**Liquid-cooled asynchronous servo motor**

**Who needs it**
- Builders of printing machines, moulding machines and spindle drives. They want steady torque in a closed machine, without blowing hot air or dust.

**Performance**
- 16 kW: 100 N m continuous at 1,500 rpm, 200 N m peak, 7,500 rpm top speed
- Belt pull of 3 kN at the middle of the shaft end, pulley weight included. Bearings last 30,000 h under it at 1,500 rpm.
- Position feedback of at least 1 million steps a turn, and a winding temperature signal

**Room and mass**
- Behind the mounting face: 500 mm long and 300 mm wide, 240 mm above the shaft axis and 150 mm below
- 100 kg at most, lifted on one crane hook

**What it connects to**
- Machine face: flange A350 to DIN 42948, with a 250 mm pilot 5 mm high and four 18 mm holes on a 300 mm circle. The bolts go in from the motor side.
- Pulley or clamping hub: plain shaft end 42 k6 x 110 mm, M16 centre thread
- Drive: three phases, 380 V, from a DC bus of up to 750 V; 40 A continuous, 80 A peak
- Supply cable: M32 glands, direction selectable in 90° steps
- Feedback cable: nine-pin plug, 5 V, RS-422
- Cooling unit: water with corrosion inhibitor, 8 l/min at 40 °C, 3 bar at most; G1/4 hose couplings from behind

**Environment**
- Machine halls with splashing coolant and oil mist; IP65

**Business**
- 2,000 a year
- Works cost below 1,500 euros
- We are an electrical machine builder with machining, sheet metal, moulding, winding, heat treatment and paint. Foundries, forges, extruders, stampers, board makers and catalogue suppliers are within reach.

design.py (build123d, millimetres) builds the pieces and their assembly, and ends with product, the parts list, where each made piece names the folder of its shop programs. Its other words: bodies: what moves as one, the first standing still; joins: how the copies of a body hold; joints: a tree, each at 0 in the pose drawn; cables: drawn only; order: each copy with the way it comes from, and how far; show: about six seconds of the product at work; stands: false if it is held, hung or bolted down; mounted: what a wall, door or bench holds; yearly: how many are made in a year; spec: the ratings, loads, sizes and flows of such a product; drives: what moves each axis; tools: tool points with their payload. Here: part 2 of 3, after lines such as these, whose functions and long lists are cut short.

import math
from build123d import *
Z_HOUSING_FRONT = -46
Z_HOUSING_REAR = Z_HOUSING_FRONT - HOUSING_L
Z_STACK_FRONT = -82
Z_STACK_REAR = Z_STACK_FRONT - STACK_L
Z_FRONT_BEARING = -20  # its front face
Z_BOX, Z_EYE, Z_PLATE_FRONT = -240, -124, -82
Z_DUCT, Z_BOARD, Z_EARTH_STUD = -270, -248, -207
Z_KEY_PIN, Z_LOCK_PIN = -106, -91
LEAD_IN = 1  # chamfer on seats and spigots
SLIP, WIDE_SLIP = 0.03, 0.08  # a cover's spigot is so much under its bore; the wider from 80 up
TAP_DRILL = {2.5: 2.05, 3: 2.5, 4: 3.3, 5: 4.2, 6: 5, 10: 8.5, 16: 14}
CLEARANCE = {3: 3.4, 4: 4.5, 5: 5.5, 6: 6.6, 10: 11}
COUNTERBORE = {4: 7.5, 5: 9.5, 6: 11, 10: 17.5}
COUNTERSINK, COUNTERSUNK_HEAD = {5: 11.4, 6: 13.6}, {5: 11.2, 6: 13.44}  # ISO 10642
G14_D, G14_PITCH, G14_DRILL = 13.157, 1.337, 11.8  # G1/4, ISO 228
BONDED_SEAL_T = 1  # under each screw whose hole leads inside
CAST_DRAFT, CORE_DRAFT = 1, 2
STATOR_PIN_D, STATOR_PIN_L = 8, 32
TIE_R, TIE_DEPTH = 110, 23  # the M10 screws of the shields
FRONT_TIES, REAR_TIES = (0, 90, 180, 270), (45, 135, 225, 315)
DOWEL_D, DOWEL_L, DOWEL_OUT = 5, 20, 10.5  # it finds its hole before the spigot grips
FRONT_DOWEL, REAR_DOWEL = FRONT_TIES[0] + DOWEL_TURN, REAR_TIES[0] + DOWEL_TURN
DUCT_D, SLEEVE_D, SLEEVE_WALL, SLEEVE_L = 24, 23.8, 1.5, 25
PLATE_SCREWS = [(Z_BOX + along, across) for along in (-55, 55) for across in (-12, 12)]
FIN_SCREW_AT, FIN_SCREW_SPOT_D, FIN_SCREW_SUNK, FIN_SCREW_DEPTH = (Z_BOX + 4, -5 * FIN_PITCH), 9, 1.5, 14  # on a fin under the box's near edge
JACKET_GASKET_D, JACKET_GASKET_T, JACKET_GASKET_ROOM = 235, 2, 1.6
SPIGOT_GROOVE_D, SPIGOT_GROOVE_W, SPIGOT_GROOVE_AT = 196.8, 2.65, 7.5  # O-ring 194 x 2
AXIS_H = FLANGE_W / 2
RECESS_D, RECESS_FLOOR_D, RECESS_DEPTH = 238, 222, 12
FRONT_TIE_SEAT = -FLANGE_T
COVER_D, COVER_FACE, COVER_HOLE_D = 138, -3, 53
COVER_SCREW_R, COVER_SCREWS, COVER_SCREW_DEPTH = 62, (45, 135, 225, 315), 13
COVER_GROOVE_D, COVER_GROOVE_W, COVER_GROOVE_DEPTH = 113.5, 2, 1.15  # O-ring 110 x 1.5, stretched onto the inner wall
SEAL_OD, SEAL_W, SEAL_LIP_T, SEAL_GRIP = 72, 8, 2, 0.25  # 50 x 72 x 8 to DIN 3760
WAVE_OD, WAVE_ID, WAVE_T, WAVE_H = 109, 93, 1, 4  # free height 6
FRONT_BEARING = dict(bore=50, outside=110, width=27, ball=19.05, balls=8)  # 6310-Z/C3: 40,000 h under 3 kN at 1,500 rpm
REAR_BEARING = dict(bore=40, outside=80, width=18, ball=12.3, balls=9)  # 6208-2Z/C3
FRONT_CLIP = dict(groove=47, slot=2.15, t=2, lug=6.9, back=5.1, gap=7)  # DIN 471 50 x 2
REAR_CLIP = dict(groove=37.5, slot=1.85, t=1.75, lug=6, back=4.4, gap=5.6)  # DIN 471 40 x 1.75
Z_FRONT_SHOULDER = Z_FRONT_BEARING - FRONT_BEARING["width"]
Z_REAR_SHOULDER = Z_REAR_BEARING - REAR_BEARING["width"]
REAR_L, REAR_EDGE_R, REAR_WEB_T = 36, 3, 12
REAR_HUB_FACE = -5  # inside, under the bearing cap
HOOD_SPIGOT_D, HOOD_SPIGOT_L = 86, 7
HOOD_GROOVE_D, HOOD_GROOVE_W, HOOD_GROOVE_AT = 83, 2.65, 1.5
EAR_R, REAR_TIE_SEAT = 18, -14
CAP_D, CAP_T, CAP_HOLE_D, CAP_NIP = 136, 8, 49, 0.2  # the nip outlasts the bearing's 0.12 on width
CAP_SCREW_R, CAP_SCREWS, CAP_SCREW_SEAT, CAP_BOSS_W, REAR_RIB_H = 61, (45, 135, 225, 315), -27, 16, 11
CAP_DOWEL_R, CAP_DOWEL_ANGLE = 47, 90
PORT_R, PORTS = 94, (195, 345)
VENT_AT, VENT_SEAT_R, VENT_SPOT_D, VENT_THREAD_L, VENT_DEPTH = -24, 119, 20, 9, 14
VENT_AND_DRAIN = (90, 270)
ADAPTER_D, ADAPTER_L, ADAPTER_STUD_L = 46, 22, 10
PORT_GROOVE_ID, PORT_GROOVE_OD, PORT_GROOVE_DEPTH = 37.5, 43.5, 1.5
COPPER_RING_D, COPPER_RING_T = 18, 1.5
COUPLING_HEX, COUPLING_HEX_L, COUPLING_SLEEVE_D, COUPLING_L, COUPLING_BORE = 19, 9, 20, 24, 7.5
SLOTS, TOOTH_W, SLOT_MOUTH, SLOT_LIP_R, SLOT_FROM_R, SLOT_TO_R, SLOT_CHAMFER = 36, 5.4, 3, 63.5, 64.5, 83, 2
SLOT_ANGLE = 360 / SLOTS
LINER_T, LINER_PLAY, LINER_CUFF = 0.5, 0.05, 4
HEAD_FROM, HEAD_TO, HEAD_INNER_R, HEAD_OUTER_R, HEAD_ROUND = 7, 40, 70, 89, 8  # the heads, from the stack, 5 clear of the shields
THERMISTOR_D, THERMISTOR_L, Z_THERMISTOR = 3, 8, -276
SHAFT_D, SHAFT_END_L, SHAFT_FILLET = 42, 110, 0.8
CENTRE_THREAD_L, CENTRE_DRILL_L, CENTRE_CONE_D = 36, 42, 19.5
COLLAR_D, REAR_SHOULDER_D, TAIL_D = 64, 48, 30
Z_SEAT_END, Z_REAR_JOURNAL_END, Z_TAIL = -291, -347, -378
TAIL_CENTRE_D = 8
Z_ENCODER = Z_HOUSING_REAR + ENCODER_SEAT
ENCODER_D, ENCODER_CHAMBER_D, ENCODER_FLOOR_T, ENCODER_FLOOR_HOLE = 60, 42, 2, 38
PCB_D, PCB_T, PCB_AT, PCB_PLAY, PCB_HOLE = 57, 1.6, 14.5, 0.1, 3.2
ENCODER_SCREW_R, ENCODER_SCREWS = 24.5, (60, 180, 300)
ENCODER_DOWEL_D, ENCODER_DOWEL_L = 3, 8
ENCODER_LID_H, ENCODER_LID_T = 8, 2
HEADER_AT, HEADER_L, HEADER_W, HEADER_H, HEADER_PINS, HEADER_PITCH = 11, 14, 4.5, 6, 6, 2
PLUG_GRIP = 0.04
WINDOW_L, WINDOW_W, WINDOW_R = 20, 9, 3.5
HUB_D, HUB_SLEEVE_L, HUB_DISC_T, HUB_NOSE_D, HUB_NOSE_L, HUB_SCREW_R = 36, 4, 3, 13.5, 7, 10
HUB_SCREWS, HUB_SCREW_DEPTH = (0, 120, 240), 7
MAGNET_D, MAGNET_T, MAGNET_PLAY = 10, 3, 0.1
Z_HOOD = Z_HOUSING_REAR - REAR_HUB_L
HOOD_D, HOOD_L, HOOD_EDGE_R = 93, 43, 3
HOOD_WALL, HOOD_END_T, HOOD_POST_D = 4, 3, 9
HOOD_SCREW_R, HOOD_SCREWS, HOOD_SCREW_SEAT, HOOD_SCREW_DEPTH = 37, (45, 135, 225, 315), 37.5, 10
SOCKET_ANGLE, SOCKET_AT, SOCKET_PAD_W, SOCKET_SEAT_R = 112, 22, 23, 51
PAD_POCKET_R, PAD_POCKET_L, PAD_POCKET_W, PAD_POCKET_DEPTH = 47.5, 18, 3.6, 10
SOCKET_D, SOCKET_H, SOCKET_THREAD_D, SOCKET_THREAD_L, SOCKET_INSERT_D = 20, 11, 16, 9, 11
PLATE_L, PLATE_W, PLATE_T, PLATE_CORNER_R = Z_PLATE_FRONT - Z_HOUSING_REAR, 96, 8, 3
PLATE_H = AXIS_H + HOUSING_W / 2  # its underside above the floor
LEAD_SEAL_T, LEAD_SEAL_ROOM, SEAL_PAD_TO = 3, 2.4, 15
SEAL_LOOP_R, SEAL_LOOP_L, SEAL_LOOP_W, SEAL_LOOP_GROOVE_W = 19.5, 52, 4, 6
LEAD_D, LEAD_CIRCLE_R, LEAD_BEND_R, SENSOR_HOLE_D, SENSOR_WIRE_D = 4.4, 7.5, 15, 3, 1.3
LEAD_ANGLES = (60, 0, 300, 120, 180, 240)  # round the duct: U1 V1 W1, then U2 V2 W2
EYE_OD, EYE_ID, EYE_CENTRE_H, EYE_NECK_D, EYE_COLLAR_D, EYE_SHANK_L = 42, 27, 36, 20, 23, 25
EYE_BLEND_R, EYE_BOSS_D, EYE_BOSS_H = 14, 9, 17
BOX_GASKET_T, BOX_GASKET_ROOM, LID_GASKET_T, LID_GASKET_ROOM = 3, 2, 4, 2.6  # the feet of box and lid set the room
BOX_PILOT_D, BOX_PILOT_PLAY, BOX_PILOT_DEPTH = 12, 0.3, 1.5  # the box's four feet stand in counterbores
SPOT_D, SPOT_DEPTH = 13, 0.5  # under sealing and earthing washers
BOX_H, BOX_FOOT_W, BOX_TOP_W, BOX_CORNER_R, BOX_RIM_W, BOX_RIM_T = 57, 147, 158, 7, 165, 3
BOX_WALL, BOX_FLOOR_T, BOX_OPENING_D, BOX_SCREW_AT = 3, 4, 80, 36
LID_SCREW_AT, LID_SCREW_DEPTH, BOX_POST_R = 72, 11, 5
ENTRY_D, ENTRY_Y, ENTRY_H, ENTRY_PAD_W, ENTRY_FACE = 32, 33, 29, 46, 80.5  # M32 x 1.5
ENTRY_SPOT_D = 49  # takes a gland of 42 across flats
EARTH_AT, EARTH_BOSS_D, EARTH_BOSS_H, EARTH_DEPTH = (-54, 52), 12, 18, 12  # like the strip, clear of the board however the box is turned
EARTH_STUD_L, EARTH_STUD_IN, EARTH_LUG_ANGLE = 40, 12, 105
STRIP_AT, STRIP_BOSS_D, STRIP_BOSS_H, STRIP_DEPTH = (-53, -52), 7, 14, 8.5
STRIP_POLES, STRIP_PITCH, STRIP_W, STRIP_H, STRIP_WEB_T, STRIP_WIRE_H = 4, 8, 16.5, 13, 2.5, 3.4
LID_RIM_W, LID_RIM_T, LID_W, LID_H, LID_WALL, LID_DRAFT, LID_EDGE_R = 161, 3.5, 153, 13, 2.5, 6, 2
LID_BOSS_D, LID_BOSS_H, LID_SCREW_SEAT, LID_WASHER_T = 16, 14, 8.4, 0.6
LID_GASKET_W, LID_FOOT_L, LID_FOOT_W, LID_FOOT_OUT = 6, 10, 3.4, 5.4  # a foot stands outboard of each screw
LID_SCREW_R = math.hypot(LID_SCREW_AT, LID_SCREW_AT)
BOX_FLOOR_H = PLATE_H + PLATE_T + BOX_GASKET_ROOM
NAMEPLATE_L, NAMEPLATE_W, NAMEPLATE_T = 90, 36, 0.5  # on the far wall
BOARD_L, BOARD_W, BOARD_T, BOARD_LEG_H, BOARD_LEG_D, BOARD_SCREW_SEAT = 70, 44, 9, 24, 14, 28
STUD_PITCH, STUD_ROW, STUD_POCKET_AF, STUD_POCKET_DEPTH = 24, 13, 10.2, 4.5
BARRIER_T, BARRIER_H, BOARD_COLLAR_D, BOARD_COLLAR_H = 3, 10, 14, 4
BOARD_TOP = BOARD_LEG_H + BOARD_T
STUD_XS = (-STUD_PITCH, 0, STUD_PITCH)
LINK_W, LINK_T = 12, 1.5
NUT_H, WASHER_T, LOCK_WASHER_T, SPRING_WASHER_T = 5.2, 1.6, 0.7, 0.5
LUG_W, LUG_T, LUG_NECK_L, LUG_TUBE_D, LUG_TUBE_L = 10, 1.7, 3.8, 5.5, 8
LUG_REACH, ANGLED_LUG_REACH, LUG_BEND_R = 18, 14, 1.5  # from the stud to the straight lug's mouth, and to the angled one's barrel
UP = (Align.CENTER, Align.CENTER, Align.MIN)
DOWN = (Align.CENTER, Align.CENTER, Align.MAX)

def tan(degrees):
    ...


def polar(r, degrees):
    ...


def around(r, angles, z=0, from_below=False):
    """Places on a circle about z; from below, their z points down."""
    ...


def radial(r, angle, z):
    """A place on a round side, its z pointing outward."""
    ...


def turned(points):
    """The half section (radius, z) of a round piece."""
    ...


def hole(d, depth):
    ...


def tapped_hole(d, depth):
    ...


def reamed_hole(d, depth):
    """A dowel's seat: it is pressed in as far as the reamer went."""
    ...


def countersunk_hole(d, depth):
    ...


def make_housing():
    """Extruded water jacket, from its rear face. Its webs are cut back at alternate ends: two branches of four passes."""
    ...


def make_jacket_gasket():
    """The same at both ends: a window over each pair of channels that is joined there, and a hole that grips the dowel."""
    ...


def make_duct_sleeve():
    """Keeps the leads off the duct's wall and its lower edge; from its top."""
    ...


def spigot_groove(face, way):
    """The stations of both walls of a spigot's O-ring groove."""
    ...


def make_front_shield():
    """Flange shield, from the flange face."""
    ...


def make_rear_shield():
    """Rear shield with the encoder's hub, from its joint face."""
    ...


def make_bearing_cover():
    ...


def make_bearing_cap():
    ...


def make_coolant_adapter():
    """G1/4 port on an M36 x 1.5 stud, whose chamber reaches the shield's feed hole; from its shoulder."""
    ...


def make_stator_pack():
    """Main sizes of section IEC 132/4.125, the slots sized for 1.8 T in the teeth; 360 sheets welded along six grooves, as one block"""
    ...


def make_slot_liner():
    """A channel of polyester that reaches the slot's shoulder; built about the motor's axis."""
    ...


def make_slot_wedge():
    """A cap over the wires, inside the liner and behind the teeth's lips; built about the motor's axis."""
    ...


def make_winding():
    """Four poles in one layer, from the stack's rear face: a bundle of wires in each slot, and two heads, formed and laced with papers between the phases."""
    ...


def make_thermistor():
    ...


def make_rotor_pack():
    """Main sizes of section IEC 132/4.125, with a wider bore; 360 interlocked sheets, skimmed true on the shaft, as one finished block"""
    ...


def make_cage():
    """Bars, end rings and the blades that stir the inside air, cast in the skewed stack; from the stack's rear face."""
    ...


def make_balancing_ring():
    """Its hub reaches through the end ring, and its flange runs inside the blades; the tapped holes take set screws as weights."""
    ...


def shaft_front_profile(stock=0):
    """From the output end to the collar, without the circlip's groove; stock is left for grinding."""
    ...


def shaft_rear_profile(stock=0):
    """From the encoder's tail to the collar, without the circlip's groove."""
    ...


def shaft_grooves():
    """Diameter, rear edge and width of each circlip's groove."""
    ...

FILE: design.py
def make_shaft():
    """From the shoulder of the output end."""
    section = turned([(0, SHAFT_END_L), *shaft_front_profile(), *shaft_rear_profile()[::-1], (0, Z_TAIL)])
    with BuildPart() as shaft:
        revolve(section, Axis.Z)
        for d, z, width in shaft_grooves():
            with BuildSketch(Plane.XY.offset(z)):
                Circle(COLLAR_D / 2)
                Circle(d / 2, mode=Mode.SUBTRACT)
            extrude(amount=width, mode=Mode.SUBTRACT)
        with Locations((0, 0, SHAFT_END_L)):
            hole(16, CENTRE_THREAD_L)
            hole(TAP_DRILL[16], CENTRE_DRILL_L)
            Cone(0, CENTRE_CONE_D / 2, CENTRE_CONE_D / 2 / tan(30), align=DOWN, mode=Mode.SUBTRACT)
        with Locations((0, 0, Z_TAIL)):
            Cone(TAIL_CENTRE_D / 2, 0, TAIL_CENTRE_D / 2 / tan(30), align=UP, mode=Mode.SUBTRACT)
        with Locations(*around(HUB_SCREW_R, HUB_SCREWS, Z_TAIL, from_below=True)):
            tapped_hole(3, HUB_SCREW_DEPTH)
    return shaft.part


# ================================================================ encoder and its cover, all built pointing rearward
def make_encoder_hub():
    """Sits over the shaft's tail, whose end face is z = 0."""
    nose, pocket = HUB_DISC_T + HUB_NOSE_L, (MAGNET_D + MAGNET_PLAY) / 2
    section = turned([
        (0, 0), (TAIL_D / 2, 0), (TAIL_D / 2, -HUB_SLEEVE_L + LEAD_IN / 2), (TAIL_D / 2 + LEAD_IN / 2, -HUB_SLEEVE_L), (HUB_D / 2, -HUB_SLEEVE_L),
        (HUB_D / 2, HUB_DISC_T - LEAD_IN / 2), (HUB_D / 2 - LEAD_IN / 2, HUB_DISC_T), (HUB_NOSE_D / 2, HUB_DISC_T), (HUB_NOSE_D / 2, nose),
        (pocket + 0.3, nose), (pocket, nose - 0.3), (pocket, nose - MAGNET_T), (0, nose - MAGNET_T),
    ])
    with BuildPart() as hub:
        revolve(section, Axis.Z)
        with Locations(*around(HUB_SCREW_R, HUB_SCREWS, HUB_DISC_T)):
            hole(CLEARANCE[3], HUB_DISC_T)
    return hub.part


def make_magnet():
    with BuildPart() as magnet:
        Cylinder(MAGNET_D / 2, MAGNET_T, align=UP)
        chamfer(magnet.edges().filter_by(GeomType.CIRCLE), 0.2)
    return magnet.part


def encoder_body_h():
    """The rim ends under the board's top, so that the lid clamps the board."""
    return PCB_AT + PCB_T - 0.3


def make_encoder_body():
    with BuildPart() as body:
        Cylinder((ENCODER_D - SLIP) / 2, encoder_body_h(), align=UP)
        chamfer(body.edges().sort_by(Axis.Z)[0], LEAD_IN / 2)
        with Locations((0, 0, encoder_body_h())):
            hole(PCB_D + PCB_PLAY, encoder_body_h() - PCB_AT)
            hole(ENCODER_CHAMBER_D, encoder_body_h() - ENCODER_FLOOR_T)
            hole(ENCODER_FLOOR_HOLE, encoder_body_h())
        with Locations(*around(ENCODER_SCREW_R, ENCODER_SCREWS, PCB_AT)):
            hole(CLEARANCE[3], PCB_AT)
        with Locations(*around(ENCODER_SCREW_R, [0], from_below=True)):
            reamed_hole(ENCODER_DOWEL_D, ENCODER_DOWEL_L / 2)
    return body.part


def make_encoder_board():
    with BuildPart() as board:
        with BuildSketch():
            Circle(PCB_D / 2)
            with Locations(*around(ENCODER_SCREW_R, ENCODER_SCREWS)):
                Circle(PCB_HOLE / 2, mode=Mode.SUBTRACT)
        extrude(amount=PCB_T)
    return board.part


def make_encoder_lid():
    """Steel, to screen the sensor from stray fields."""
    with BuildPart() as lid:
        Cylinder(PCB_D / 2, ENCODER_LID_H, align=UP)
        chamfer(lid.edges().sort_by(Axis.Z)[-1], LEAD_IN / 2)
        Cylinder(ENCODER_CHAMBER_D / 2, ENCODER_LID_H - ENCODER_LID_T, align=UP, mode=Mode.SUBTRACT)
        with BuildSketch(Plane.XY.offset(ENCODER_LID_H)):
            with Locations((HEADER_AT, 0)):
                RectangleRounded(WINDOW_W, WINDOW_L, WINDOW_R)
        extrude(amount=-ENCODER_LID_T, mode=Mode.SUBTRACT)
        with Locations(*around(ENCODER_SCREW_R, ENCODER_SCREWS, ENCODER_LID_H)):
            hole(CLEARANCE[3], ENCODER_LID_H)
    return lid.part


def make_board_header():
    """JST PH, six pins, keyed by the slot in its side."""
    with BuildPart() as header:
        Box(HEADER_W, HEADER_L, HEADER_H, align=UP)
        with Locations((0, 0, HEADER_H)):
            Box(HEADER_W - 1.2, HEADER_L - 2.2, HEADER_H - 1.5, align=DOWN, mode=Mode.SUBTRACT)
        with Locations((HEADER_W / 2, 0, HEADER_H)):
            Box(2, 8, HEADER_H - 2.5, align=DOWN, mode=Mode.SUBTRACT)
    return header.part


def make_harness_plug():
    with BuildPart() as plug:
        Box(HEADER_W - 1.2 + PLUG_GRIP, HEADER_L - 2.2 + PLUG_GRIP, 7, align=UP)
        with Locations((HEADER_W / 2 - 0.6, 0, 1.2)):
            Box(1.2, 7.6, 5.8, align=UP)
        with Locations((0, 0, 7)):
            with GridLocations(1, HEADER_PITCH, 1, HEADER_PINS):
                hole(1.3, 2)
    return plug.part


def hood_casting(stock=0):
    """The cover as cast, from its rim; stock stands on the rim and the posts' ends."""
    outer = lambda z: HOOD_D / 2 - z * tan(CAST_DRAFT)
    inner = lambda z: HOOD_D / 2 - HOOD_WALL - z * tan(1.5)
    ceiling = HOOD_L - HOOD_END_T
    section = turned([(inner(-stock), -stock), (outer(-stock), -stock), (outer(HOOD_L), HOOD_L, HOOD_EDGE_R), (0, HOOD_L), (0, ceiling), (inner(ceiling), ceiling, 1.5)])
    with BuildPart() as pad:
        with BuildSketch(Plane.XY.offset(-stock)):
            with Locations((SOCKET_SEAT_R - 9.1, 0)):
                RectangleRounded(20, SOCKET_PAD_W + 1, 1)
        extrude(amount=HOOD_L - 5, taper=CAST_DRAFT)
        with BuildSketch(Plane.YZ):
            with Locations((0, SOCKET_AT)):
                Circle(SOCKET_PAD_W / 2 + 0.5)
                Rectangle(2 * SOCKET_PAD_W, 2 * SOCKET_AT, align=(Align.CENTER, Align.MAX))
        extrude(amount=HOOD_D, mode=Mode.INTERSECT)
        with Locations((0, 0, -1)):
            Cylinder(HOOD_D / 2 - HOOD_WALL / 2, HOOD_L, align=UP, mode=Mode.SUBTRACT)
    with BuildPart() as hood:
        revolve(section, Axis.Z)
        add(pad.part)
        with BuildSketch(Plane.XY.offset(-stock)):  # cores out the pad
            with Locations((PAD_POCKET_R, 0)):
                SlotOverall(PAD_POCKET_L + 0.1 * stock, PAD_POCKET_W + 0.1 * stock, rotation=90)
        extrude(amount=PAD_POCKET_DEPTH + stock, taper=3, mode=Mode.SUBTRACT)
        with Locations(*around(HOOD_SCREW_R, HOOD_SCREWS, HOOD_SPIGOT_L - stock)):
            Cone(HOOD_POST_D / 2, HOOD_POST_D / 2 + 0.9, ceiling - HOOD_SPIGOT_L + stock + 0.5, align=UP)
        with BuildSketch(Plane.XY.offset(HOOD_SPIGOT_L - stock)):  # webs that tie the posts to the wall
            with PolarLocations(HOOD_SCREW_R + 4, len(HOOD_SCREWS), HOOD_SCREWS[0]):
                Rectangle(4, HOOD_POST_D - 2)
        extrude(amount=ceiling - HOOD_SPIGOT_L + stock + 0.5, taper=-1.5)
    return hood.part


def make_encoder_cover():
    casting = hood_casting()
    with BuildPart() as hood:
        add(casting)
        Cylinder(HOOD_SPIGOT_D / 2, HOOD_SPIGOT_L, align=UP, mode=Mode.SUBTRACT)
        Cone(HOOD_SPIGOT_D / 2 + LEAD_IN / 2, HOOD_SPIGOT_D / 2, LEAD_IN, align=UP, mode=Mode.SUBTRACT)
        with Locations(*around(HOOD_SCREW_R, HOOD_SCREWS, HOOD_L)):
            hole(COUNTERBORE[4], HOOD_L - HOOD_SCREW_SEAT)
            hole(CLEARANCE[4], HOOD_L)
        with Locations(radial(SOCKET_SEAT_R, 0, SOCKET_AT)):
            Cylinder(SOCKET_PAD_W / 2 - 1, 3, align=UP, mode=Mode.SUBTRACT)
            hole(SOCKET_THREAD_D, 14)
    return hood.part


def make_socket_shell():
    """Nine-pin feedback socket on an M16 x 1.5 stud, from its seat."""
    section = turned([
        (SOCKET_INSERT_D / 2, -SOCKET_THREAD_L), (SOCKET_THREAD_D / 2 - 1, -SOCKET_THREAD_L), (SOCKET_THREAD_D / 2, 1 - SOCKET_THREAD_L), (SOCKET_THREAD_D / 2, 0.75),
        (SOCKET_D / 2 - 0.5, 0.75), (SOCKET_D / 2 - 0.5, 0), (SOCKET_D / 2, 0), (SOCKET_D / 2, SOCKET_H - 0.6), (SOCKET_D / 2 - 0.6, SOCKET_H),
        (SOCKET_D / 2 - 2, SOCKET_H), (SOCKET_D / 2 - 2, 3), (SOCKET_INSERT_D / 2, 3),
    ])
    with BuildPart() as shell:
        revolve(section, Axis.Z)
        with Locations(*[(0, way * SOCKET_D / 2, 1) for way in (-1, 1)]):
            Box(SOCKET_D, 1, 3, align=UP, mode=Mode.SUBTRACT)  # spanner flats
    return shell.part


def make_socket_insert():
    with BuildPart() as insert:
        with Locations((0, 0, 3)):
            Cylinder(SOCKET_INSERT_D / 2, SOCKET_THREAD_L + 3, align=DOWN)
            Cylinder(SOCKET_D / 2 - 2, SOCKET_H - 5, align=UP)
        with Locations((0, 0, -SOCKET_THREAD_L)):
            Cylinder(SOCKET_INSERT_D / 2 + 1, 1, align=DOWN)  # its retaining collar
        with Locations((0, 0, SOCKET_H - 2), *around(4, range(0, 360, 45), SOCKET_H - 2)):
            hole(1.4, 5)
        with Locations((SOCKET_D / 2 - 2, 0, SOCKET_H - 2)):
            Box(2.4, 2, 5, align=DOWN, mode=Mode.SUBTRACT)  # keyway
    return insert.part


# ================================================================ terminal box, all built with z up and x along the shaft, but for the terminal board and its link, whose x runs across it
def corners(at):
    return [(x, y) for x in (-at, at) for y in (-at, at)]


def board_screws():
    """From the box's centre."""
    return [(Z_BOARD - Z_BOX, way * STUD_PITCH / 2) for way in (-1, 1)]


def seal_outline(band):
    """From the duct's centre: a pad over the duct, and a loop round the holes of the board's screws and the earth stud."""
    with BuildSketch() as sketch:
        with Locations((SEAL_LOOP_L / 2, 0)):
            SlotCenterToCenter(SEAL_LOOP_L, 2 * SEAL_LOOP_R + band)
        with BuildSketch(mode=Mode.SUBTRACT) as window:
            with Locations((SEAL_LOOP_L / 2, 0)):
                SlotCenterToCenter(SEAL_LOOP_L, 2 * SEAL_LOOP_R - band)
            split(bisect_by=Plane.YZ.offset(SEAL_PAD_TO + band / 2))
            fillet(window.vertices().group_by(Axis.X)[0], SEAL_LOOP_GROOVE_W - band / 2)
    return sketch.sketch


def make_box_plate():
    """From its underside, under the box's centre."""
    recess = seal_outline(SEAL_LOOP_GROOVE_W)
    with BuildPart() as plate:
        with BuildSketch():
            with Locations(((Z_HOUSING_REAR + Z_PLATE_FRONT) / 2 - Z_BOX, 0)):
                RectangleRounded(PLATE_L, PLATE_W, PLATE_CORNER_R)
        extrude(amount=PLATE_T)
        with Locations((Z_DUCT - Z_BOX, 0)):
            Cylinder(DUCT_D / 2, PLATE_T, align=UP, mode=Mode.SUBTRACT)
        with BuildSketch():
            with Locations((Z_DUCT - Z_BOX, 0)):
                add(recess)
        extrude(amount=LEAD_SEAL_ROOM, mode=Mode.SUBTRACT)
        with Locations((0, 0, PLATE_T)):
            with Locations((Z_EYE - Z_BOX, 0)):
                hole(CLEARANCE[10], PLATE_T)
            with Locations(*[(station - Z_BOX, y) for station, y in PLATE_SCREWS]):
                countersunk_hole(6, PLATE_T)
            with Locations((Z_EARTH_STUD - Z_BOX, 0)):
                hole(SPOT_D, SPOT_DEPTH)
                hole(CLEARANCE[6], PLATE_T)
            with Locations(*corners(BOX_SCREW_AT)):
                hole(BOX_PILOT_D + BOX_PILOT_PLAY, BOX_PILOT_DEPTH)
                hole(6, PLATE_T)
            with Locations(*board_screws()):
                hole(5, PLATE_T)
    return plate.part


def make_lead_seal():
    blank = seal_outline(SEAL_LOOP_W)
    with BuildPart() as seal:
        with BuildSketch():
            add(blank)
            Circle(SENSOR_HOLE_D / 2, mode=Mode.SUBTRACT)
            with Locations(*around(LEAD_CIRCLE_R, LEAD_ANGLES)):
                Circle(LEAD_D / 2, mode=Mode.SUBTRACT)
        extrude(amount=LEAD_SEAL_T)
    return seal.part


def make_box_gasket():
    with BuildPart() as gasket:
        with BuildSketch():
            RectangleRounded(PLATE_W, PLATE_W, 6)
            Circle(BOX_OPENING_D / 2, mode=Mode.SUBTRACT)
            with Locations(*corners(BOX_SCREW_AT)):
                Circle(BOX_PILOT_D / 2 + BOX_PILOT_PLAY, mode=Mode.SUBTRACT)
        extrude(amount=BOX_GASKET_T)
    return gasket.part


def box_draft():
    return math.degrees(math.atan((BOX_TOP_W - BOX_FOOT_W) / 2 / BOX_H))


def box_body(inset=0):
    """The tapered body, or with an inset what lies so far inside its walls."""
    with BuildPart() as body:
        for z, width in ((0, BOX_FOOT_W), (BOX_H, BOX_TOP_W)):
            with BuildSketch(Plane.XY.offset(z)):
                RectangleRounded(width - 2 * inset, width - 2 * inset, BOX_CORNER_R - inset)
        loft()
    return body.part


def strip_screws():
    return [(STRIP_AT[0] + way * STRIP_PITCH, STRIP_AT[1]) for way in (-1, 1)]


def box_foot_h():
    return BOX_GASKET_ROOM + BOX_PILOT_DEPTH


def box_outside():
    body = box_body()
    with BuildPart() as outside:
        with BuildSketch(Plane.YZ.offset(BOX_FOOT_W / 2 - 2)):  # a pad round each cable entry, drawn up to the rim
            for y in (-ENTRY_Y, ENTRY_Y):
                with Locations((y, ENTRY_H)):
                    Circle(ENTRY_PAD_W / 2)
                    Trapezoid(ENTRY_PAD_W + 1, BOX_H - ENTRY_H - 1, 89, rotation=180, align=(Align.CENTER, Align.MAX))
        extrude(amount=BOX_RIM_W / 2)
        with BuildSketch(Plane.XY.offset(BOX_H)):
            Rectangle(2 * ENTRY_FACE + 2.6, BOX_RIM_W)
        extrude(amount=-BOX_H, taper=CAST_DRAFT, mode=Mode.INTERSECT)
        add(body)
        fillet(outside.edges().group_by(Axis.Z)[0], 2)
        with BuildSketch(Plane.XY.offset(BOX_H)):
            RectangleRounded(BOX_RIM_W, BOX_RIM_W, BOX_CORNER_R + 3)
        extrude(amount=-BOX_RIM_T, taper=2)
        with Locations(*corners(BOX_SCREW_AT)):
            Cone(BOX_PILOT_D / 2 - 0.05, BOX_PILOT_D / 2 + 0.1, box_foot_h(), align=DOWN)
        chamfer(outside.edges().group_by(Axis.Z)[0], LEAD_IN / 2)
    return outside.part


def box_inside(stock=0):
    """The room in the box, less its posts and bosses; stock stands on the earthing boss."""
    body = box_body(BOX_WALL)
    with BuildPart() as room:
        add(body)
        split(bisect_by=Plane.XY.offset(BOX_FLOOR_T))
        with BuildSketch(Plane.XY.offset(BOX_H)):
            with Locations(*corners(LID_SCREW_AT + 10 - BOX_POST_R)):
                RectangleRounded(20, 20, BOX_POST_R)
        extrude(amount=-BOX_H, taper=-CAST_DRAFT, mode=Mode.SUBTRACT)
        fillet(room.edges().group_by(Axis.Z)[0], 1.5)
        with Locations((*EARTH_AT, 0)):
            Cone(EARTH_BOSS_D / 2 + 1, EARTH_BOSS_D / 2, EARTH_BOSS_H + stock, align=UP, mode=Mode.SUBTRACT)
        with Locations(*strip_screws()):
            Cone(STRIP_BOSS_D / 2 + 0.8, STRIP_BOSS_D / 2, STRIP_BOSS_H, align=UP, mode=Mode.SUBTRACT)
        Cone(BOX_OPENING_D / 2, BOX_OPENING_D / 2 + 0.3, BOX_FLOOR_T, align=UP)
    return room.part


def make_terminal_box():
    """On a square of screws, so that it can be turned in steps of 90 degrees."""
    outside, inside = box_outside(), box_inside()
    with BuildPart() as box:
        add(outside)
        add(inside, mode=Mode.SUBTRACT)
        with Locations((0, 0, BOX_FLOOR_T)):
            with Locations(*corners(BOX_SCREW_AT)):
                hole(SPOT_D, SPOT_DEPTH)
                hole(CLEARANCE[6], BOX_FLOOR_T + box_foot_h())
        with Locations(*[(x, y, BOX_H) for x, y in corners(LID_SCREW_AT)]):
            tapped_hole(5, LID_SCREW_DEPTH)
        with Locations((*EARTH_AT, EARTH_BOSS_H)):
            tapped_hole(6, EARTH_DEPTH)
        with Locations(*[(x, y, STRIP_BOSS_H) for x, y in strip_screws()]):
            tapped_hole(2.5, STRIP_DEPTH)
        with Locations(*[Location((ENTRY_FACE, y, ENTRY_H), (0, 90, 0)) for y in (-ENTRY_Y, ENTRY_Y)]):
            Cylinder(ENTRY_SPOT_D / 2, 3, align=UP, mode=Mode.SUBTRACT)
            hole(ENTRY_D, 12)
    return box.part


def make_lid_gasket():
    """Glued to the lid. It passes inside the screws, and its corners are cut back for the lid's feet."""
    across = 2 * (LID_SCREW_R + LID_FOOT_OUT - LID_FOOT_W / 2 - 1)
    with BuildPart() as gasket:
        with BuildSketch() as sketch:
            Rectangle(LID_RIM_W, LID_RIM_W)
            Rectangle(across, across, rotation=45, mode=Mode.INTERSECT)
            with PolarLocations(LID_SCREW_R + 5, 4, 45):
                SlotCenterToCenter(10, CLEARANCE[5], mode=Mode.SUBTRACT)
            fillet([v for v in sketch.vertices() if abs(v.X) + abs(v.Y) > 2 * LID_SCREW_AT + 2], 1)
            with BuildSketch(mode=Mode.SUBTRACT) as window:
                Rectangle(LID_RIM_W - 2 * LID_GASKET_W, LID_RIM_W - 2 * LID_GASKET_W)
                with Locations(*corners(LID_SCREW_AT + 4)):
                    RectangleRounded(22, 22, 7, mode=Mode.SUBTRACT)
                fillet([v for v in window.vertices() if max(abs(v.X), abs(v.Y)) > LID_RIM_W / 2 - LID_GASKET_W - 0.01], 1)
        extrude(amount=LID_GASKET_T)
    return gasket.part


def lid_outside():
    with BuildPart() as outside:
        with BuildSketch():
            RectangleRounded(LID_W + 1, LID_W + 1, 6)
        extrude(amount=LID_H, taper=LID_DRAFT)
        fillet(outside.edges().group_by(Axis.Z)[-1], LID_EDGE_R)
        with BuildSketch():
            RectangleRounded(LID_RIM_W, LID_RIM_W, LID_RIM_W / 2 - LID_SCREW_AT)
        extrude(amount=LID_RIM_T, taper=2)
        fillet(outside.faces().filter_by(Plane.XY).sort_by(Axis.Z)[1].inner_wires()[0].edges(), 1)
        with Locations(*corners(LID_SCREW_AT)):
            Cone(LID_BOSS_D / 2, LID_BOSS_D / 2 - 0.8, LID_BOSS_H, align=UP)
        with BuildSketch():
            with PolarLocations(LID_SCREW_R + LID_FOOT_OUT, 4, 45):
                SlotOverall(LID_FOOT_L, LID_FOOT_W, rotation=90)
        extrude(amount=-LID_GASKET_ROOM, taper=LID_DRAFT)
    return outside.part


def lid_inside():
    with BuildPart() as room:
        with BuildSketch():
            Rectangle(LID_W + 1 - 2 * LID_WALL, LID_W + 1 - 2 * LID_WALL)
        extrude(amount=LID_H - LID_WALL, taper=LID_DRAFT)
        fillet(room.edges().group_by(Axis.Z)[-1], 1)
        with Locations(*corners(LID_SCREW_AT)):
            Cone(LID_BOSS_D / 2 - 1.5, LID_BOSS_D / 2 - 0.5, LID_H, align=UP, mode=Mode.SUBTRACT)
    return room.part


def lid_screw_holes():
    """Cored, with their counterbores."""
    with BuildPart() as holes:
        with Locations(*corners(LID_SCREW_AT)):
            Cone(CLEARANCE[5] / 2, CLEARANCE[5] / 2 + 0.4, LID_SCREW_SEAT, align=UP)
            with Locations((0, 0, LID_SCREW_SEAT)):
                Cone(COUNTERBORE[5] / 2, COUNTERBORE[5] / 2 + 0.35, LID_BOSS_H - LID_SCREW_SEAT, align=UP)
    return holes.part


def make_box_lid():
    outside, inside, holes = lid_outside(), lid_inside(), lid_screw_holes()
    with BuildPart() as lid:
        add(outside)
        add([inside, holes], mode=Mode.SUBTRACT)
    return lid.part


def make_rating_plate():
    with BuildPart() as plate:
        with BuildSketch():
            RectangleRounded(NAMEPLATE_L, NAMEPLATE_W, 2)
        extrude(amount=NAMEPLATE_T)
    return plate.part


def studs():
    """The supply's row, then the star point's."""
    return [(x, y) for y in (STUD_ROW, -STUD_ROW) for x in STUD_XS]


def terminal_board_body():
    fixings = [(way * STUD_PITCH / 2, 0) for way in (-1, 1)]
    with BuildPart() as board:
        with BuildSketch(Plane.XY.offset(BOARD_LEG_H)):
            RectangleRounded(BOARD_L, BOARD_W, 4)
        extrude(amount=BOARD_T, taper=1.5)
        with BuildSketch(Plane.XY.offset(BOARD_TOP)):
            SlotOverall(BOARD_L - 2, BARRIER_T + 0.4)
            with Locations(*fixings):
                Circle(BOARD_COLLAR_D / 2)
        extrude(amount=BOARD_COLLAR_H, taper=1.5)
        with BuildSketch(Plane.XY.offset(BOARD_TOP)):
            with Locations(*[(x, STUD_ROW + 0.5) for x, _ in fixings]):
                SlotOverall(15, BARRIER_T + 0.4, rotation=90)
        extrude(amount=BARRIER_H, taper=1.5)
        with Locations(*fixings):
            Cone(BOARD_LEG_D / 2 - 0.4, BOARD_LEG_D / 2, BOARD_LEG_H, align=UP)
    return board.part


def make_terminal_board():
    """Six studs, whose hexagon heads lie in pockets underneath; from the feet of its legs."""
    body, top = terminal_board_body(), BOARD_TOP + BOARD_COLLAR_H
    with BuildPart() as board:
        add(body)
        with BuildSketch(Plane.XY.offset(BOARD_LEG_H + STUD_POCKET_DEPTH)):
            with Locations(*studs()):
                RegularPolygon(STUD_POCKET_AF / 2, 6, major_radius=False)
        extrude(amount=-STUD_POCKET_DEPTH, taper=-1, mode=Mode.SUBTRACT)
        with Locations(*[(x, y, BOARD_TOP) for x, y in studs()]):
            Cone(3.2, 3.1, BOARD_T - STUD_POCKET_DEPTH, align=DOWN, mode=Mode.SUBTRACT)
        with Locations(*[(way * STUD_PITCH / 2, 0, BOARD_SCREW_SEAT) for way in (-1, 1)]):
            Cone(COUNTERBORE[5] / 2, COUNTERBORE[5] / 2 + 0.2, top - BOARD_SCREW_SEAT, align=UP, mode=Mode.SUBTRACT)
            Cone(CLEARANCE[5] / 2 + 0.3, CLEARANCE[5] / 2, BOARD_SCREW_SEAT, align=DOWN, mode=Mode.SUBTRACT)
    return board.part


def make_star_link():
    with BuildPart() as link:
        with BuildSketch():
            SlotCenterToCenter(2 * STUD_PITCH, LINK_W)
            with Locations(*[(x, 0) for x in STUD_XS]):
                Circle(CLEARANCE[6] / 2, mode=Mode.SUBTRACT)
        extrude(amount=LINK_T)
    return link.part


# ================================================================ bought parts
def make_bearing_inner(bore, outside, width, ball, balls):
    """Inner ring with the balls and their cage."""
    pitch_r = (bore + outside) / 4
    land = pitch_r - 0.32 * ball
    section = turned([(bore / 2, 0, 1.1), (land, 0), (land, width), (bore / 2, width, 1.1)])
    with BuildPart() as ring:
        revolve(section, Axis.Z)
        with Locations((0, 0, width / 2)):
            Cylinder(pitch_r + 1.5, 1.5)
            Cylinder(pitch_r - 1.5, 1.5, mode=Mode.SUBTRACT)
        revolve(section, Axis.Z)
        with Locations(*around(pitch_r, [360 * k / balls for k in range(balls)], width / 2)):
            Sphere(ball / 2)
    return ring.part


def make_bearing_outer(bore, outside, width, ball, balls, shields):
    """Outer ring with its raceway; a single shield is on the side of z = 0."""
    pitch_r = (bore + outside) / 4
    land, lip = pitch_r + 0.32 * ball, pitch_r - 0.32 * ball + 0.4
    shield = lambda z, way: [(land, z + way * 1.2), (lip, z + way * 1.2), (lip, z + way * 0.6), (land, z + way * 0.6), (land, z)]
    far_side = shield(width, -1)[::-1] if shields == 2 else [(land, width)]
    section = turned([(outside / 2, 0, 1.1), (outside / 2, width, 1.1), *far_side, *shield(0, 1)])
    with BuildPart() as ring:
        revolve(section, Axis.Z)
        with Locations((0, 0, width / 2)):
            Torus(pitch_r, ball / 2 + 0.02, mode=Mode.SUBTRACT)
    return ring.part


def make_circlip(groove, slot, t, lug, back, gap):
    inner, across = groove / 2, gap / 2 + 2.5
    with BuildPart() as ring:
        with BuildSketch():
            with Locations((0, 0.2 * back)):
                Circle(inner + 0.8 * back)
            with Locations((-across, -0.6 * inner), (across, -0.6 * inner)):
                Rectangle(5, inner + lug, align=(Align.CENTER, Align.MAX))
            Circle(inner + lug, mode=Mode.INTERSECT)
            Circle(inner, mode=Mode.SUBTRACT)
            Rectangle(gap, inner + 2 * lug, align=(Align.CENTER, Align.MAX), mode=Mode.SUBTRACT)
            down = math.sqrt((inner + lug - 2.5) ** 2 - across**2)
            with Locations((-across, -down), (across, -down)):
                Circle(1.25, mode=Mode.SUBTRACT)
        extrude(amount=t)
    return ring.part


def make_wave_spring():
    wave = (WAVE_H - WAVE_T) / 2
    rims = [Edge.make_spline([(*polar(d / 2, a), wave + wave * math.cos(math.radians(4 * a))) for a in range(0, 360, 5)], periodic=True) for d in (WAVE_ID, WAVE_OD)]
    with BuildPart() as spring:
        extrude(Face.make_surface_from_curves(*rims), amount=WAVE_T, dir=(0, 0, 1))
    return spring.part


def make_shaft_seal():
    """Air side on z = 0; the lips stand into the shaft, and the case into its bore."""
    r, outer, w = FRONT_BEARING["bore"] / 2 - SEAL_GRIP, (SEAL_OD + SEAL_GRIP) / 2, SEAL_W
    ring = [(0.93, 0), (1, 0.1), (1, 0.9), (0.93, 1), (0.76, 1), (0.72, 0.95), (0.72, 0.28)]
    lips = [(0.3, 0.28), (0.25, 0.42), (0.4, 0.6), (0.4, 0.72), (0.3, 0.76), (0.36, 0.88), (0.3, 0.95), (0.23, 0.95), (0, 0.72), (0.205, 0.28), (0.2, 0.2), (0, 0.18), (0, 0.14), (0.22, 0)]
    section = turned([*[(r + a * (outer - r), b * w) for a, b in ring], *[(r + a * w, b * w) for a, b in lips]])
    with BuildPart() as seal:
        revolve(section, Axis.Z)
    return seal.part


def make_o_ring(bore, cord):
    with BuildPart() as ring:
        Torus((bore + cord) / 2, cord / 2)
    return ring.part


def make_washer(bore, outside, thickness):
    with BuildPart() as washer:
        Cylinder(outside / 2, thickness, align=UP)
        Cylinder(bore / 2, thickness, align=UP, mode=Mode.SUBTRACT)
    return washer.part


def make_lock_washer():
    """DIN 6797 A 6.4, pressed flat."""
    with BuildPart() as washer:
        with BuildSketch():
            Circle(11 / 2)
            Circle(6.4 / 2, mode=Mode.SUBTRACT)
            with PolarLocations(11 / 2, 8):
                Rectangle(2.4, 1.6, mode=Mode.SUBTRACT)
        extrude(amount=LOCK_WASHER_T)
    return washer.part


def shank(d, length):
    Cylinder(d / 2, length - 0.1 * d, align=DOWN)
    with Locations((0, 0, -length)):
        Cone(0.4 * d, d / 2, 0.1 * d, align=UP)


def hexagon(across_flats, z, height, mode=Mode.ADD):
    with BuildSketch(Plane.XY.offset(z)) as sketch:
        RegularPolygon(across_flats / 2, 6, major_radius=False)
    extrude(sketch.sketch, amount=height, mode=mode)


def make_cap_screw(d, length):
    """ISO 4762."""
    head, key = {3: (5.5, 2.5), 4: (7, 3), 5: (8.5, 4), 6: (10, 5), 10: (16, 8)}[d]
    with BuildPart() as screw:
        Cylinder(head / 2, d, align=UP)
        chamfer(screw.edges().sort_by(Axis.Z)[-1], 0.08 * d)
        shank(d, length)
        hexagon(key, d, -0.55 * d, Mode.SUBTRACT)
    return screw.part


def make_countersunk_screw(d, length):
    """ISO 10642."""
    head, key = COUNTERSUNK_HEAD[d], {5: 3, 6: 4}[d]
    with BuildPart() as screw:
        Cone(d / 2, head / 2, (head - d) / 2, align=DOWN)
        shank(d, length)
        hexagon(key, 0, -0.43 * d, Mode.SUBTRACT)
    return screw.part


def make_dowel(d, length):
    """ISO 2338."""
    with BuildPart() as pin:
        Cylinder(d / 2, length, align=UP)
        chamfer(pin.edges().filter_by(GeomType.CIRCLE), 0.1 * d)
    return pin.part


def make_earth_stud():
    """ISO 4026 M6, from its top."""
    with BuildPart() as screw:
        shank(6, EARTH_STUD_L)
        hexagon(3, 0, -3.5, Mode.SUBTRACT)
    return screw.part


def make_pan_screw(d, length):
    """ISO 7045."""
    head, high = {2.5: (5, 2.1), 4: (8, 3.1), 6: (12, 4.6)}[d]
    with BuildPart() as screw:
        Cylinder(head / 2, high, align=UP)
        fillet(screw.edges().sort_by(Axis.Z)[-1], 0.55 * high)
        shank(d, length)
        with Locations(*[Location((0, 0, high), (0, 0, a)) for a in (0, 90)]):
            Box(0.5 * head, 0.18 * d, 0.55 * high, align=DOWN, mode=Mode.SUBTRACT)
    return screw.part


def make_stud():
    """ISO 4017 M6 x 25."""
    with BuildPart() as screw:
        hexagon(10, 0, 4)
        shank(6, 25)
    return screw.part


def make_nut():
    """ISO 4032 M6."""
    with BuildPart() as nut:
        hexagon(10, 0, NUT_H)
        Cone(4.9 + NUT_H * tan(60), 4.9, NUT_H, align=UP, mode=Mode.INTERSECT)
        Cylinder(3, NUT_H, align=UP, mode=Mode.SUBTRACT)
    return nut.part


def lug_palm(reach):
    with BuildSketch() as palm:
        Circle(LUG_W / 2)
        Rectangle(reach, LUG_W, align=(Align.MIN, Align.CENTER))
        Circle(3.2, mode=Mode.SUBTRACT)
    return palm.sketch

def lug_barrel(aside):
    """From the end of a lug's flat, along z; the barrel's axis lies at x = aside."""
    with BuildPart() as barrel:
        with BuildSketch():
            RectangleRounded(LUG_T, LUG_W, 0.3)
        with BuildSketch(Plane.XY.offset(LUG_NECK_L)):
            with Locations((aside, 0)):
                RectangleRounded(LUG_TUBE_D, LUG_TUBE_D, LUG_TUBE_D / 2 - 0.1)
        loft()
        with Locations((aside, 0, LUG_NECK_L + LUG_TUBE_L)):
            Cylinder(LUG_TUBE_D / 2, LUG_TUBE_L, align=DOWN)
            hole(LEAD_D, LUG_TUBE_L - 1)
    return barrel.part


def make_cable_lug():
    """Angled: the palm lies on z = 0, and the wire comes from below."""
    knee = ANGLED_LUG_REACH - LUG_T / 2 - LUG_BEND_R
    palm, barrel = lug_palm(knee), lug_barrel(0)
    with BuildPart() as lug:
        extrude(palm, amount=LUG_T)
        revolve(lug.faces().sort_by(Axis.X)[-1], Axis((knee, 0, -LUG_BEND_R), (0, 1, 0)), 90)
        with Locations(Location((ANGLED_LUG_REACH, 0, -LUG_BEND_R), (180, 0, 0))):
            add(barrel)
    return lug.part


def make_earth_lug():
    """Straight: the palm lies on z = 0, and the wire leaves along x."""
    flat = LUG_REACH - LUG_TUBE_L - LUG_NECK_L
    palm, barrel = lug_palm(flat), lug_barrel((LUG_T - LUG_TUBE_D) / 2)
    with BuildPart() as lug:
        extrude(palm, amount=LUG_T)
        with Locations(Location((flat, 0, LUG_T / 2), (0, 90, 0))):
            add(barrel)
    return lug.part


def make_strip_housing():
    with BuildPart() as housing:
        Box(STRIP_POLES * STRIP_PITCH - 3, 5.1, STRIP_WEB_T, align=UP)
        with GridLocations(STRIP_PITCH, 1, STRIP_POLES, 1):
            Box(STRIP_PITCH - 1, STRIP_W, 6.4, align=UP)
        with GridLocations(STRIP_PITCH, 8.4, STRIP_POLES, 2):
            Cylinder(3.05, STRIP_H, align=UP)
            with Locations((0, 0, STRIP_H)):
                hole(4.5, STRIP_H - STRIP_WIRE_H)
        with GridLocations(STRIP_PITCH, 1, STRIP_POLES - 1, 1):
            Cylinder(1.35, STRIP_H, align=UP, mode=Mode.SUBTRACT)
            with Locations((0, 0, STRIP_H)):
                hole(5.2, STRIP_H - STRIP_WEB_T - 4)
        with GridLocations(STRIP_PITCH, 1, STRIP_POLES, 1):
            with Locations(Location((0, 0, STRIP_WIRE_H), (90, 0, 0))):
                Cylinder(2.23, STRIP_W, mode=Mode.SUBTRACT)
    return housing.part


def make_strip_pole():
    """A brass tube with its two clamping screws."""
    with BuildPart() as pole:
        with Locations(Location((0, 0, STRIP_WIRE_H), (90, 0, 0))):
            Cylinder(2.2, STRIP_W - 4)
        with Locations((0, -4.2, STRIP_WIRE_H), (0, 4.2, STRIP_WIRE_H)):
            Cylinder(1.25, 6, align=UP)
            with Locations((0, 0, 6)):
                Cylinder(2, 1.8, align=UP)
            with Locations((0, 0, 7.8)):
                Box(5, 0.8, 1.8, mode=Mode.SUBTRACT)
        with Locations(Location((0, 0, STRIP_WIRE_H), (90, 0, 0))):
            Cylinder(1.4, STRIP_W, mode=Mode.SUBTRACT)
    return pole.part


def make_entry_plug():
    """M32 x 1.5, with a groove for its O-ring; from its seat."""
    with BuildPart() as plug:
        Cylinder(19, 4, align=UP)
        chamfer(plug.edges().sort_by(Axis.Z)[-1], 1)
        Cylinder(18.2, 1.15, align=UP, mode=Mode.SUBTRACT)
        with Locations((0, 0, 1.15)):
            Cylinder(ENTRY_D / 2, 10, align=DOWN)
        hexagon(24, 4, 7)
        with Locations((0, 0, 1.15 - 10)):
            Cylinder(ENTRY_D / 2 - 3, 9, align=UP, mode=Mode.SUBTRACT)
    return plug.part


def make_lifting_eye():
    """Long-necked, M10; from its seat, the ring in the xz plane."""
    wire, crotch = (EYE_OD - EYE_ID) / 2, EYE_CENTRE_H - EYE_ID / 2
    neck = turned([(0, 0), (EYE_COLLAR_D / 2, 0), (EYE_COLLAR_D / 2, 2, 1), (EYE_NECK_D / 2, 4), (EYE_NECK_D / 2, EYE_BOSS_H - 2, 8), (wire / 3, crotch - 1), (0, crotch - 1)])
    with BuildPart() as eye:
        with BuildSketch(Plane.XZ) as ring:  # the neck flares into the ring
            with Locations((0, EYE_CENTRE_H)):
                Circle(EYE_OD / 2)
                Rectangle(EYE_NECK_D - 1, EYE_CENTRE_H, align=(Align.CENTER, Align.MAX))
            fillet([v for v in ring.vertices() if 0 < v.Y < crotch], EYE_BLEND_R)
            with Locations((0, EYE_CENTRE_H)):
                Circle(EYE_ID / 2, mode=Mode.SUBTRACT)
        extrude(amount=wire / 2, both=True)
        fillet([e for face in eye.faces().filter_by(Plane.XZ) for e in face.edges() if e.center().Z > 0], wire / 2 - 0.3)
        revolve(neck, Axis.Z)
        with Locations(Location((0, 0, EYE_BOSS_H), (90, 0, 0))):
            Cylinder(EYE_BOSS_D / 2, EYE_NECK_D - 1)
        shank(10, EYE_SHANK_L)
    return eye.part


def make_vent_plug():
    """G1/4, short; from its collar's underside."""
    with BuildPart() as plug:
        Cylinder(COPPER_RING_D / 2, 4, align=UP)
        fillet(plug.edges().sort_by(Axis.Z)[-1], 2)
        shank(G14_D, 8)
        hexagon(6, 4, -5, Mode.SUBTRACT)
    return plug.part


def make_coupling_body():
    """Quick coupling with a G1/4 stud, from its hexagon's underside."""
    with BuildPart() as body:
        hexagon(COUPLING_HEX, 0, COUPLING_HEX_L)
        Cone(0.48 * COUPLING_HEX + COUPLING_HEX_L * tan(60), 0.48 * COUPLING_HEX, COUPLING_HEX_L, align=UP, mode=Mode.INTERSECT)
        Cylinder(COUPLING_SLEEVE_D / 2 - 2.5, COUPLING_L, align=UP)
        shank(G14_D, 10)
        with Locations((0, 0, COUPLING_L)):
            Cylinder(COUPLING_SLEEVE_D / 2 - 1.5, 1.5, align=DOWN)  # keeps the sleeve on
            hole(COUPLING_BORE + 3, 12)
            hole(COUPLING_BORE, COUPLING_L + 10)
    return body.part


def make_coupling_sleeve():
    inner, outer, length = COUPLING_SLEEVE_D / 2 - 2.5, COUPLING_SLEEVE_D / 2, COUPLING_L - COUPLING_HEX_L
    section = turned([(inner, 0), (outer, 0), (outer, 5), (outer - 1, 6), (outer - 1, length - 4), (outer, length - 3), (outer, length - 0.5), (outer - 0.5, length), (inner + 1, length), (inner + 1, length - 1.5), (inner, length - 1.5)])
    with BuildPart() as sleeve:
        revolve(section, Axis.Z)
    return sleeve.part


# ================================================================ places
MOTOR = Location(Plane((0, 0, AXIS_H), x_dir=(0, 1, 0), z_dir=(1, 0, 0)))
PLATE = Pos(Z_BOX, 0, PLATE_H)
BOX = Pos(Z_BOX, 0, BOX_FLOOR_H)
LID = BOX * Pos(0, 0, BOX_H + LID_GASKET_ROOM)
BOARD = Location((Z_BOARD, 0, PLATE_H + PLATE_T), (0, 0, -90))  # the supply's row faces the entries
STRIP = BOX * Pos(*STRIP_AT, STRIP_BOSS_H)


def forward(z, angle=0, r=0):
    return MOTOR * Rot(0, 0, angle) * Pos(r, 0, z)


def rearward(z, angle=0, r=0):
    return forward(z, angle, r) * Rot(180, 0, 0)


Z_REAR_FACE = Z_HOUSING_REAR - REAR_L
Z_COUPLING = Z_REAR_FACE - ADAPTER_L - COPPER_RING_T
PCB = rearward(Z_ENCODER - PCB_AT, SOCKET_ANGLE)
HEADER = PCB * Pos(HEADER_AT, 0, PCB_T)
SOCKET = MOTOR * radial(SOCKET_SEAT_R, SOCKET_ANGLE, Z_HOOD - SOCKET_AT)
VENT, DRAIN = (MOTOR * radial(VENT_SEAT_R, a, Z_HOUSING_REAR + VENT_AT) for a in VENT_AND_DRAIN)
ENTRIES = [BOX * Location((ENTRY_FACE, y, ENTRY_H), (0, 90, 0)) for y in (-ENTRY_Y, ENTRY_Y)]
LUGS = [BOARD * Location((x, y, BOARD_TOP + NUT_H + LINK_T * (y < 0)), (0, 0, math.copysign(90, y))) for x, y in studs()]
EARTH_SEAT = Pos(Z_EARTH_STUD, 0, PLATE_H + PLATE_T - SPOT_DEPTH)
STUD_LUG = EARTH_SEAT * Location((0, 0, LOCK_WASHER_T + NUT_H), (0, 0, EARTH_LUG_ANGLE))
BOX_LUG = BOX * Pos(*EARTH_AT, EARTH_BOSS_H)
Z_CAP = Z_HOUSING_REAR + REAR_HUB_FACE + CAP_NIP
SLOT_ANGLES = [(k + 0.5) * SLOT_ANGLE for k in range(SLOTS)]

if __name__ == "__main__":
    liner, wedge, jacket_gasket = make_slot_liner(), make_slot_wedge(), make_jacket_gasket()
    stator_pin, dowel, plug, earth_lug = make_dowel(STATOR_PIN_D, STATOR_PIN_L), make_dowel(DOWEL_D, DOWEL_L), make_vent_plug(), make_earth_lug()
    balancing_ring, adapter, entry_plug, lug, strip_pole = make_balancing_ring(), make_coolant_adapter(), make_entry_plug(), make_cable_lug(), make_strip_pole()
    coupling_body, coupling_sleeve, copper_ring = make_coupling_body(), make_coupling_sleeve(), make_washer(13.3, COPPER_RING_D, COPPER_RING_T)
    port_o_ring, entry_o_ring, spigot_o_ring = make_o_ring(39, 2), make_o_ring(32, 1.5), make_o_ring(SPIGOT_GROOVE_D, 2)
    m10x50, m10x35, m6x30, m6x14 = make_cap_screw(10, 50), make_cap_screw(10, 35), make_cap_screw(6, 30), make_cap_screw(6, 14)
    m5x35, m5x20, m4x40, m3x30, m3x8 = make_cap_screw(5, 35), make_cap_screw(5, 20), make_cap_screw(4, 40), make_cap_screw(3, 30), make_cap_screw(3, 8)
    cover_screw, plate_screw, strip_screw, lid_washer = make_countersunk_screw(5, 20), make_countersunk_screw(6, 20), make_pan_screw(2.5, 12), make_washer(5.3, 9, LID_WASHER_T)
    stud, nut, washer, lock_washer = make_stud(), make_nut(), make_washer(6.4, 12, WASHER_T), make_lock_washer()
    m6_seal, m4_seal, spring_washer = make_washer(6.7, 10, BONDED_SEAL_T), make_washer(4.5, 7, BONDED_SEAL_T), make_washer(6.4, 11, SPRING_WASHER_T)
    jacket_squeeze, box_squeeze = (JACKET_GASKET_T - JACKET_GASKET_ROOM) / 2, (BOX_GASKET_T - BOX_GASKET_ROOM) / 2
    sunk = {d: (COUNTERSINK[d] - COUNTERSUNK_HEAD[d]) / 2 for d in COUNTERSINK}
    assembly = Compound(children=[
        forward(Z_HOUSING_REAR) * make_housing(),  # Housing-1
        forward(0) * make_front_shield(),  # Front shield-1
        forward(Z_HOUSING_REAR) * make_rear_shield(),  # Rear shield-1
        forward(Z_HOUSING_FRONT - JACKET_GASKET_ROOM - jacket_squeeze, FRONT_TIES[0]) * jacket_gasket,  # Front gasket-1
        forward(Z_HOUSING_REAR - jacket_squeeze, REAR_TIES[0]) * jacket_gasket,  # Rear gasket-1
        *[forward(sum(spigot_groove(*joint)) / 2) * spigot_o_ring for joint in ((Z_HOUSING_FRONT, -1), (Z_HOUSING_REAR, 1))],  # Shield O-ring
        *[place * dowel for place in (rearward(Z_HOUSING_FRONT + DOWEL_OUT, FRONT_DOWEL, TIE_R), forward(Z_HOUSING_REAR - DOWEL_OUT, REAR_DOWEL, TIE_R))],  # Shield dowel
        *[Pos(station, 0, PLATE_H - STATOR_PIN_L) * stator_pin for station in (Z_KEY_PIN, Z_LOCK_PIN)],  # Stator pin
        Pos(Z_DUCT, 0, PLATE_H) * make_duct_sleeve(),  # Duct sleeve-1
        Pos(*FIN_SCREW_AT, PLATE_H - FIN_SCREW_SUNK) * make_pan_screw(4, 12),  # Fin screw-1
        *[forward(FRONT_TIE_SEAT, a, TIE_R) * m10x50 for a in FRONT_TIES],  # Front shield screw
        *[rearward(Z_HOUSING_REAR + REAR_TIE_SEAT, a, TIE_R) * m10x35 for a in REAR_TIES],  # Rear shield screw
        forward(Z_STACK_REAR) * make_stator_pack(),  # Stator pack-1
        *[forward(Z_STACK_REAR - LINER_CUFF, a) * liner for a in SLOT_ANGLES],  # Slot liner
        *[forward(Z_STACK_REAR - LINER_CUFF, a) * wedge for a in SLOT_ANGLES],  # Slot wedge
        forward(Z_STACK_REAR) * make_winding(),  # Winding-1
        MOTOR * radial(HEAD_OUTER_R, 90, Z_THERMISTOR) * make_thermistor(),  # Thermistor-1
        forward(0) * make_shaft(),  # Shaft-1
        forward(Z_STACK_REAR) * make_rotor_pack(),  # Rotor pack-1
        forward(Z_STACK_REAR) * make_cage(),  # Cage-1
        *[place * balancing_ring for place in (forward(Z_STACK_FRONT), rearward(Z_STACK_REAR))],  # Balancing ring
        forward(Z_FRONT_SHOULDER) * make_bearing_inner(**FRONT_BEARING),  # Front bearing inner ring-1
        forward(Z_FRONT_SHOULDER) * make_bearing_outer(**FRONT_BEARING, shields=1),  # Front bearing outer ring-1
        forward(Z_REAR_SHOULDER) * make_bearing_inner(**REAR_BEARING),  # Rear bearing inner ring-1
        forward(Z_REAR_SHOULDER) * make_bearing_outer(**REAR_BEARING, shields=2),  # Rear bearing outer ring-1
        forward(Z_FRONT_BEARING) * make_circlip(**FRONT_CLIP),  # Front circlip-1
        rearward(Z_REAR_SHOULDER) * make_circlip(**REAR_CLIP),  # Rear circlip-1
        forward(Z_FRONT_BEARING) * make_wave_spring(),  # Wave spring-1
        forward(-RECESS_DEPTH) * make_bearing_cover(),  # Bearing cover-1
        rearward(COVER_FACE - SEAL_LIP_T) * make_shaft_seal(),  # Shaft seal-1
        forward(COVER_GROOVE_DEPTH / 2 - RECESS_DEPTH) * make_o_ring(COVER_GROOVE_D - COVER_GROOVE_W, 1.5),  # Bearing O-ring-1
        *[forward(COVER_FACE - sunk[5], a, COVER_SCREW_R) * cover_screw for a in COVER_SCREWS],  # Cover screw
        forward(Z_CAP) * make_bearing_cap(),  # Bearing cap-1
        rearward(Z_CAP + CAP_T, CAP_DOWEL_ANGLE, CAP_DOWEL_R) * dowel,  # Cap dowel-1
        *[rearward(Z_HOUSING_REAR + CAP_SCREW_SEAT, a, CAP_SCREW_R) * m6_seal for a in CAP_SCREWS],  # Cap screw seal
        *[rearward(Z_HOUSING_REAR + CAP_SCREW_SEAT - BONDED_SEAL_T, a, CAP_SCREW_R) * m6x30 for a in CAP_SCREWS],  # Cap screw
        *[rearward(Z_REAR_FACE, a, PORT_R) * adapter for a in PORTS],  # Coolant adapter
        *[rearward(Z_REAR_FACE - PORT_GROOVE_DEPTH / 2, a, PORT_R) * port_o_ring for a in PORTS],  # Adapter O-ring
        *[place * copper_ring for place in (*(rearward(Z_REAR_FACE - ADAPTER_L, a, PORT_R) for a in PORTS), VENT, DRAIN)],  # Sealing ring
        *[rearward(Z_COUPLING, a, PORT_R) * coupling_body for a in PORTS],  # Coupling body
        *[rearward(Z_COUPLING - COUPLING_HEX_L, a, PORT_R) * coupling_sleeve for a in PORTS],  # Coupling sleeve
        VENT * Pos(0, 0, COPPER_RING_T) * plug,  # Vent plug-1
        DRAIN * Pos(0, 0, COPPER_RING_T) * plug,  # Drain plug-1
        rearward(Z_TAIL) * make_encoder_hub(),  # Encoder hub-1
        rearward(Z_TAIL - HUB_DISC_T - HUB_NOSE_L + MAGNET_T) * make_magnet(),  # Encoder magnet-1
        *[rearward(Z_TAIL - HUB_DISC_T, a, HUB_SCREW_R) * m3x8 for a in HUB_SCREWS],  # Hub screw
        rearward(Z_ENCODER, SOCKET_ANGLE) * make_encoder_body(),  # Encoder body-1
        rearward(Z_ENCODER + ENCODER_DOWEL_L / 2, SOCKET_ANGLE, ENCODER_SCREW_R) * make_dowel(ENCODER_DOWEL_D, ENCODER_DOWEL_L),  # Encoder dowel-1
        PCB * make_encoder_board(),  # Encoder board-1
        HEADER * make_board_header(),  # Board header-1
        HEADER * Pos(0, 0, 1.5) * make_harness_plug(),  # Harness plug-1
        PCB * Pos(0, 0, PCB_T) * make_encoder_lid(),  # Encoder lid-1
        *[PCB * place * m3x30 for place in around(ENCODER_SCREW_R, ENCODER_SCREWS, PCB_T + ENCODER_LID_H)],  # Encoder screw
        forward(Z_HOOD - HOOD_GROOVE_AT - HOOD_GROOVE_W / 2) * make_o_ring(82.5, 2),  # Cover O-ring-1
        rearward(Z_HOOD, SOCKET_ANGLE) * make_encoder_cover(),  # Encoder cover-1
        *[rearward(Z_HOOD - HOOD_SCREW_SEAT, SOCKET_ANGLE + a, HOOD_SCREW_R) * m4_seal for a in HOOD_SCREWS],  # Encoder cover screw seal
        *[rearward(Z_HOOD - HOOD_SCREW_SEAT - BONDED_SEAL_T, SOCKET_ANGLE + a, HOOD_SCREW_R) * m4x40 for a in HOOD_SCREWS],  # Encoder cover screw
        SOCKET * make_socket_shell(),  # Socket shell-1
        SOCKET * make_socket_insert(),  # Socket insert-1
        SOCKET * Pos(0, 0, 0.375) * make_o_ring(16.5, 1),  # Socket O-ring-1
        Pos(Z_DUCT, 0, PLATE_H + LEAD_SEAL_ROOM - LEAD_SEAL_T) * make_lead_seal(),  # Lead seal-1
        PLATE * make_box_plate(),  # Box plate-1
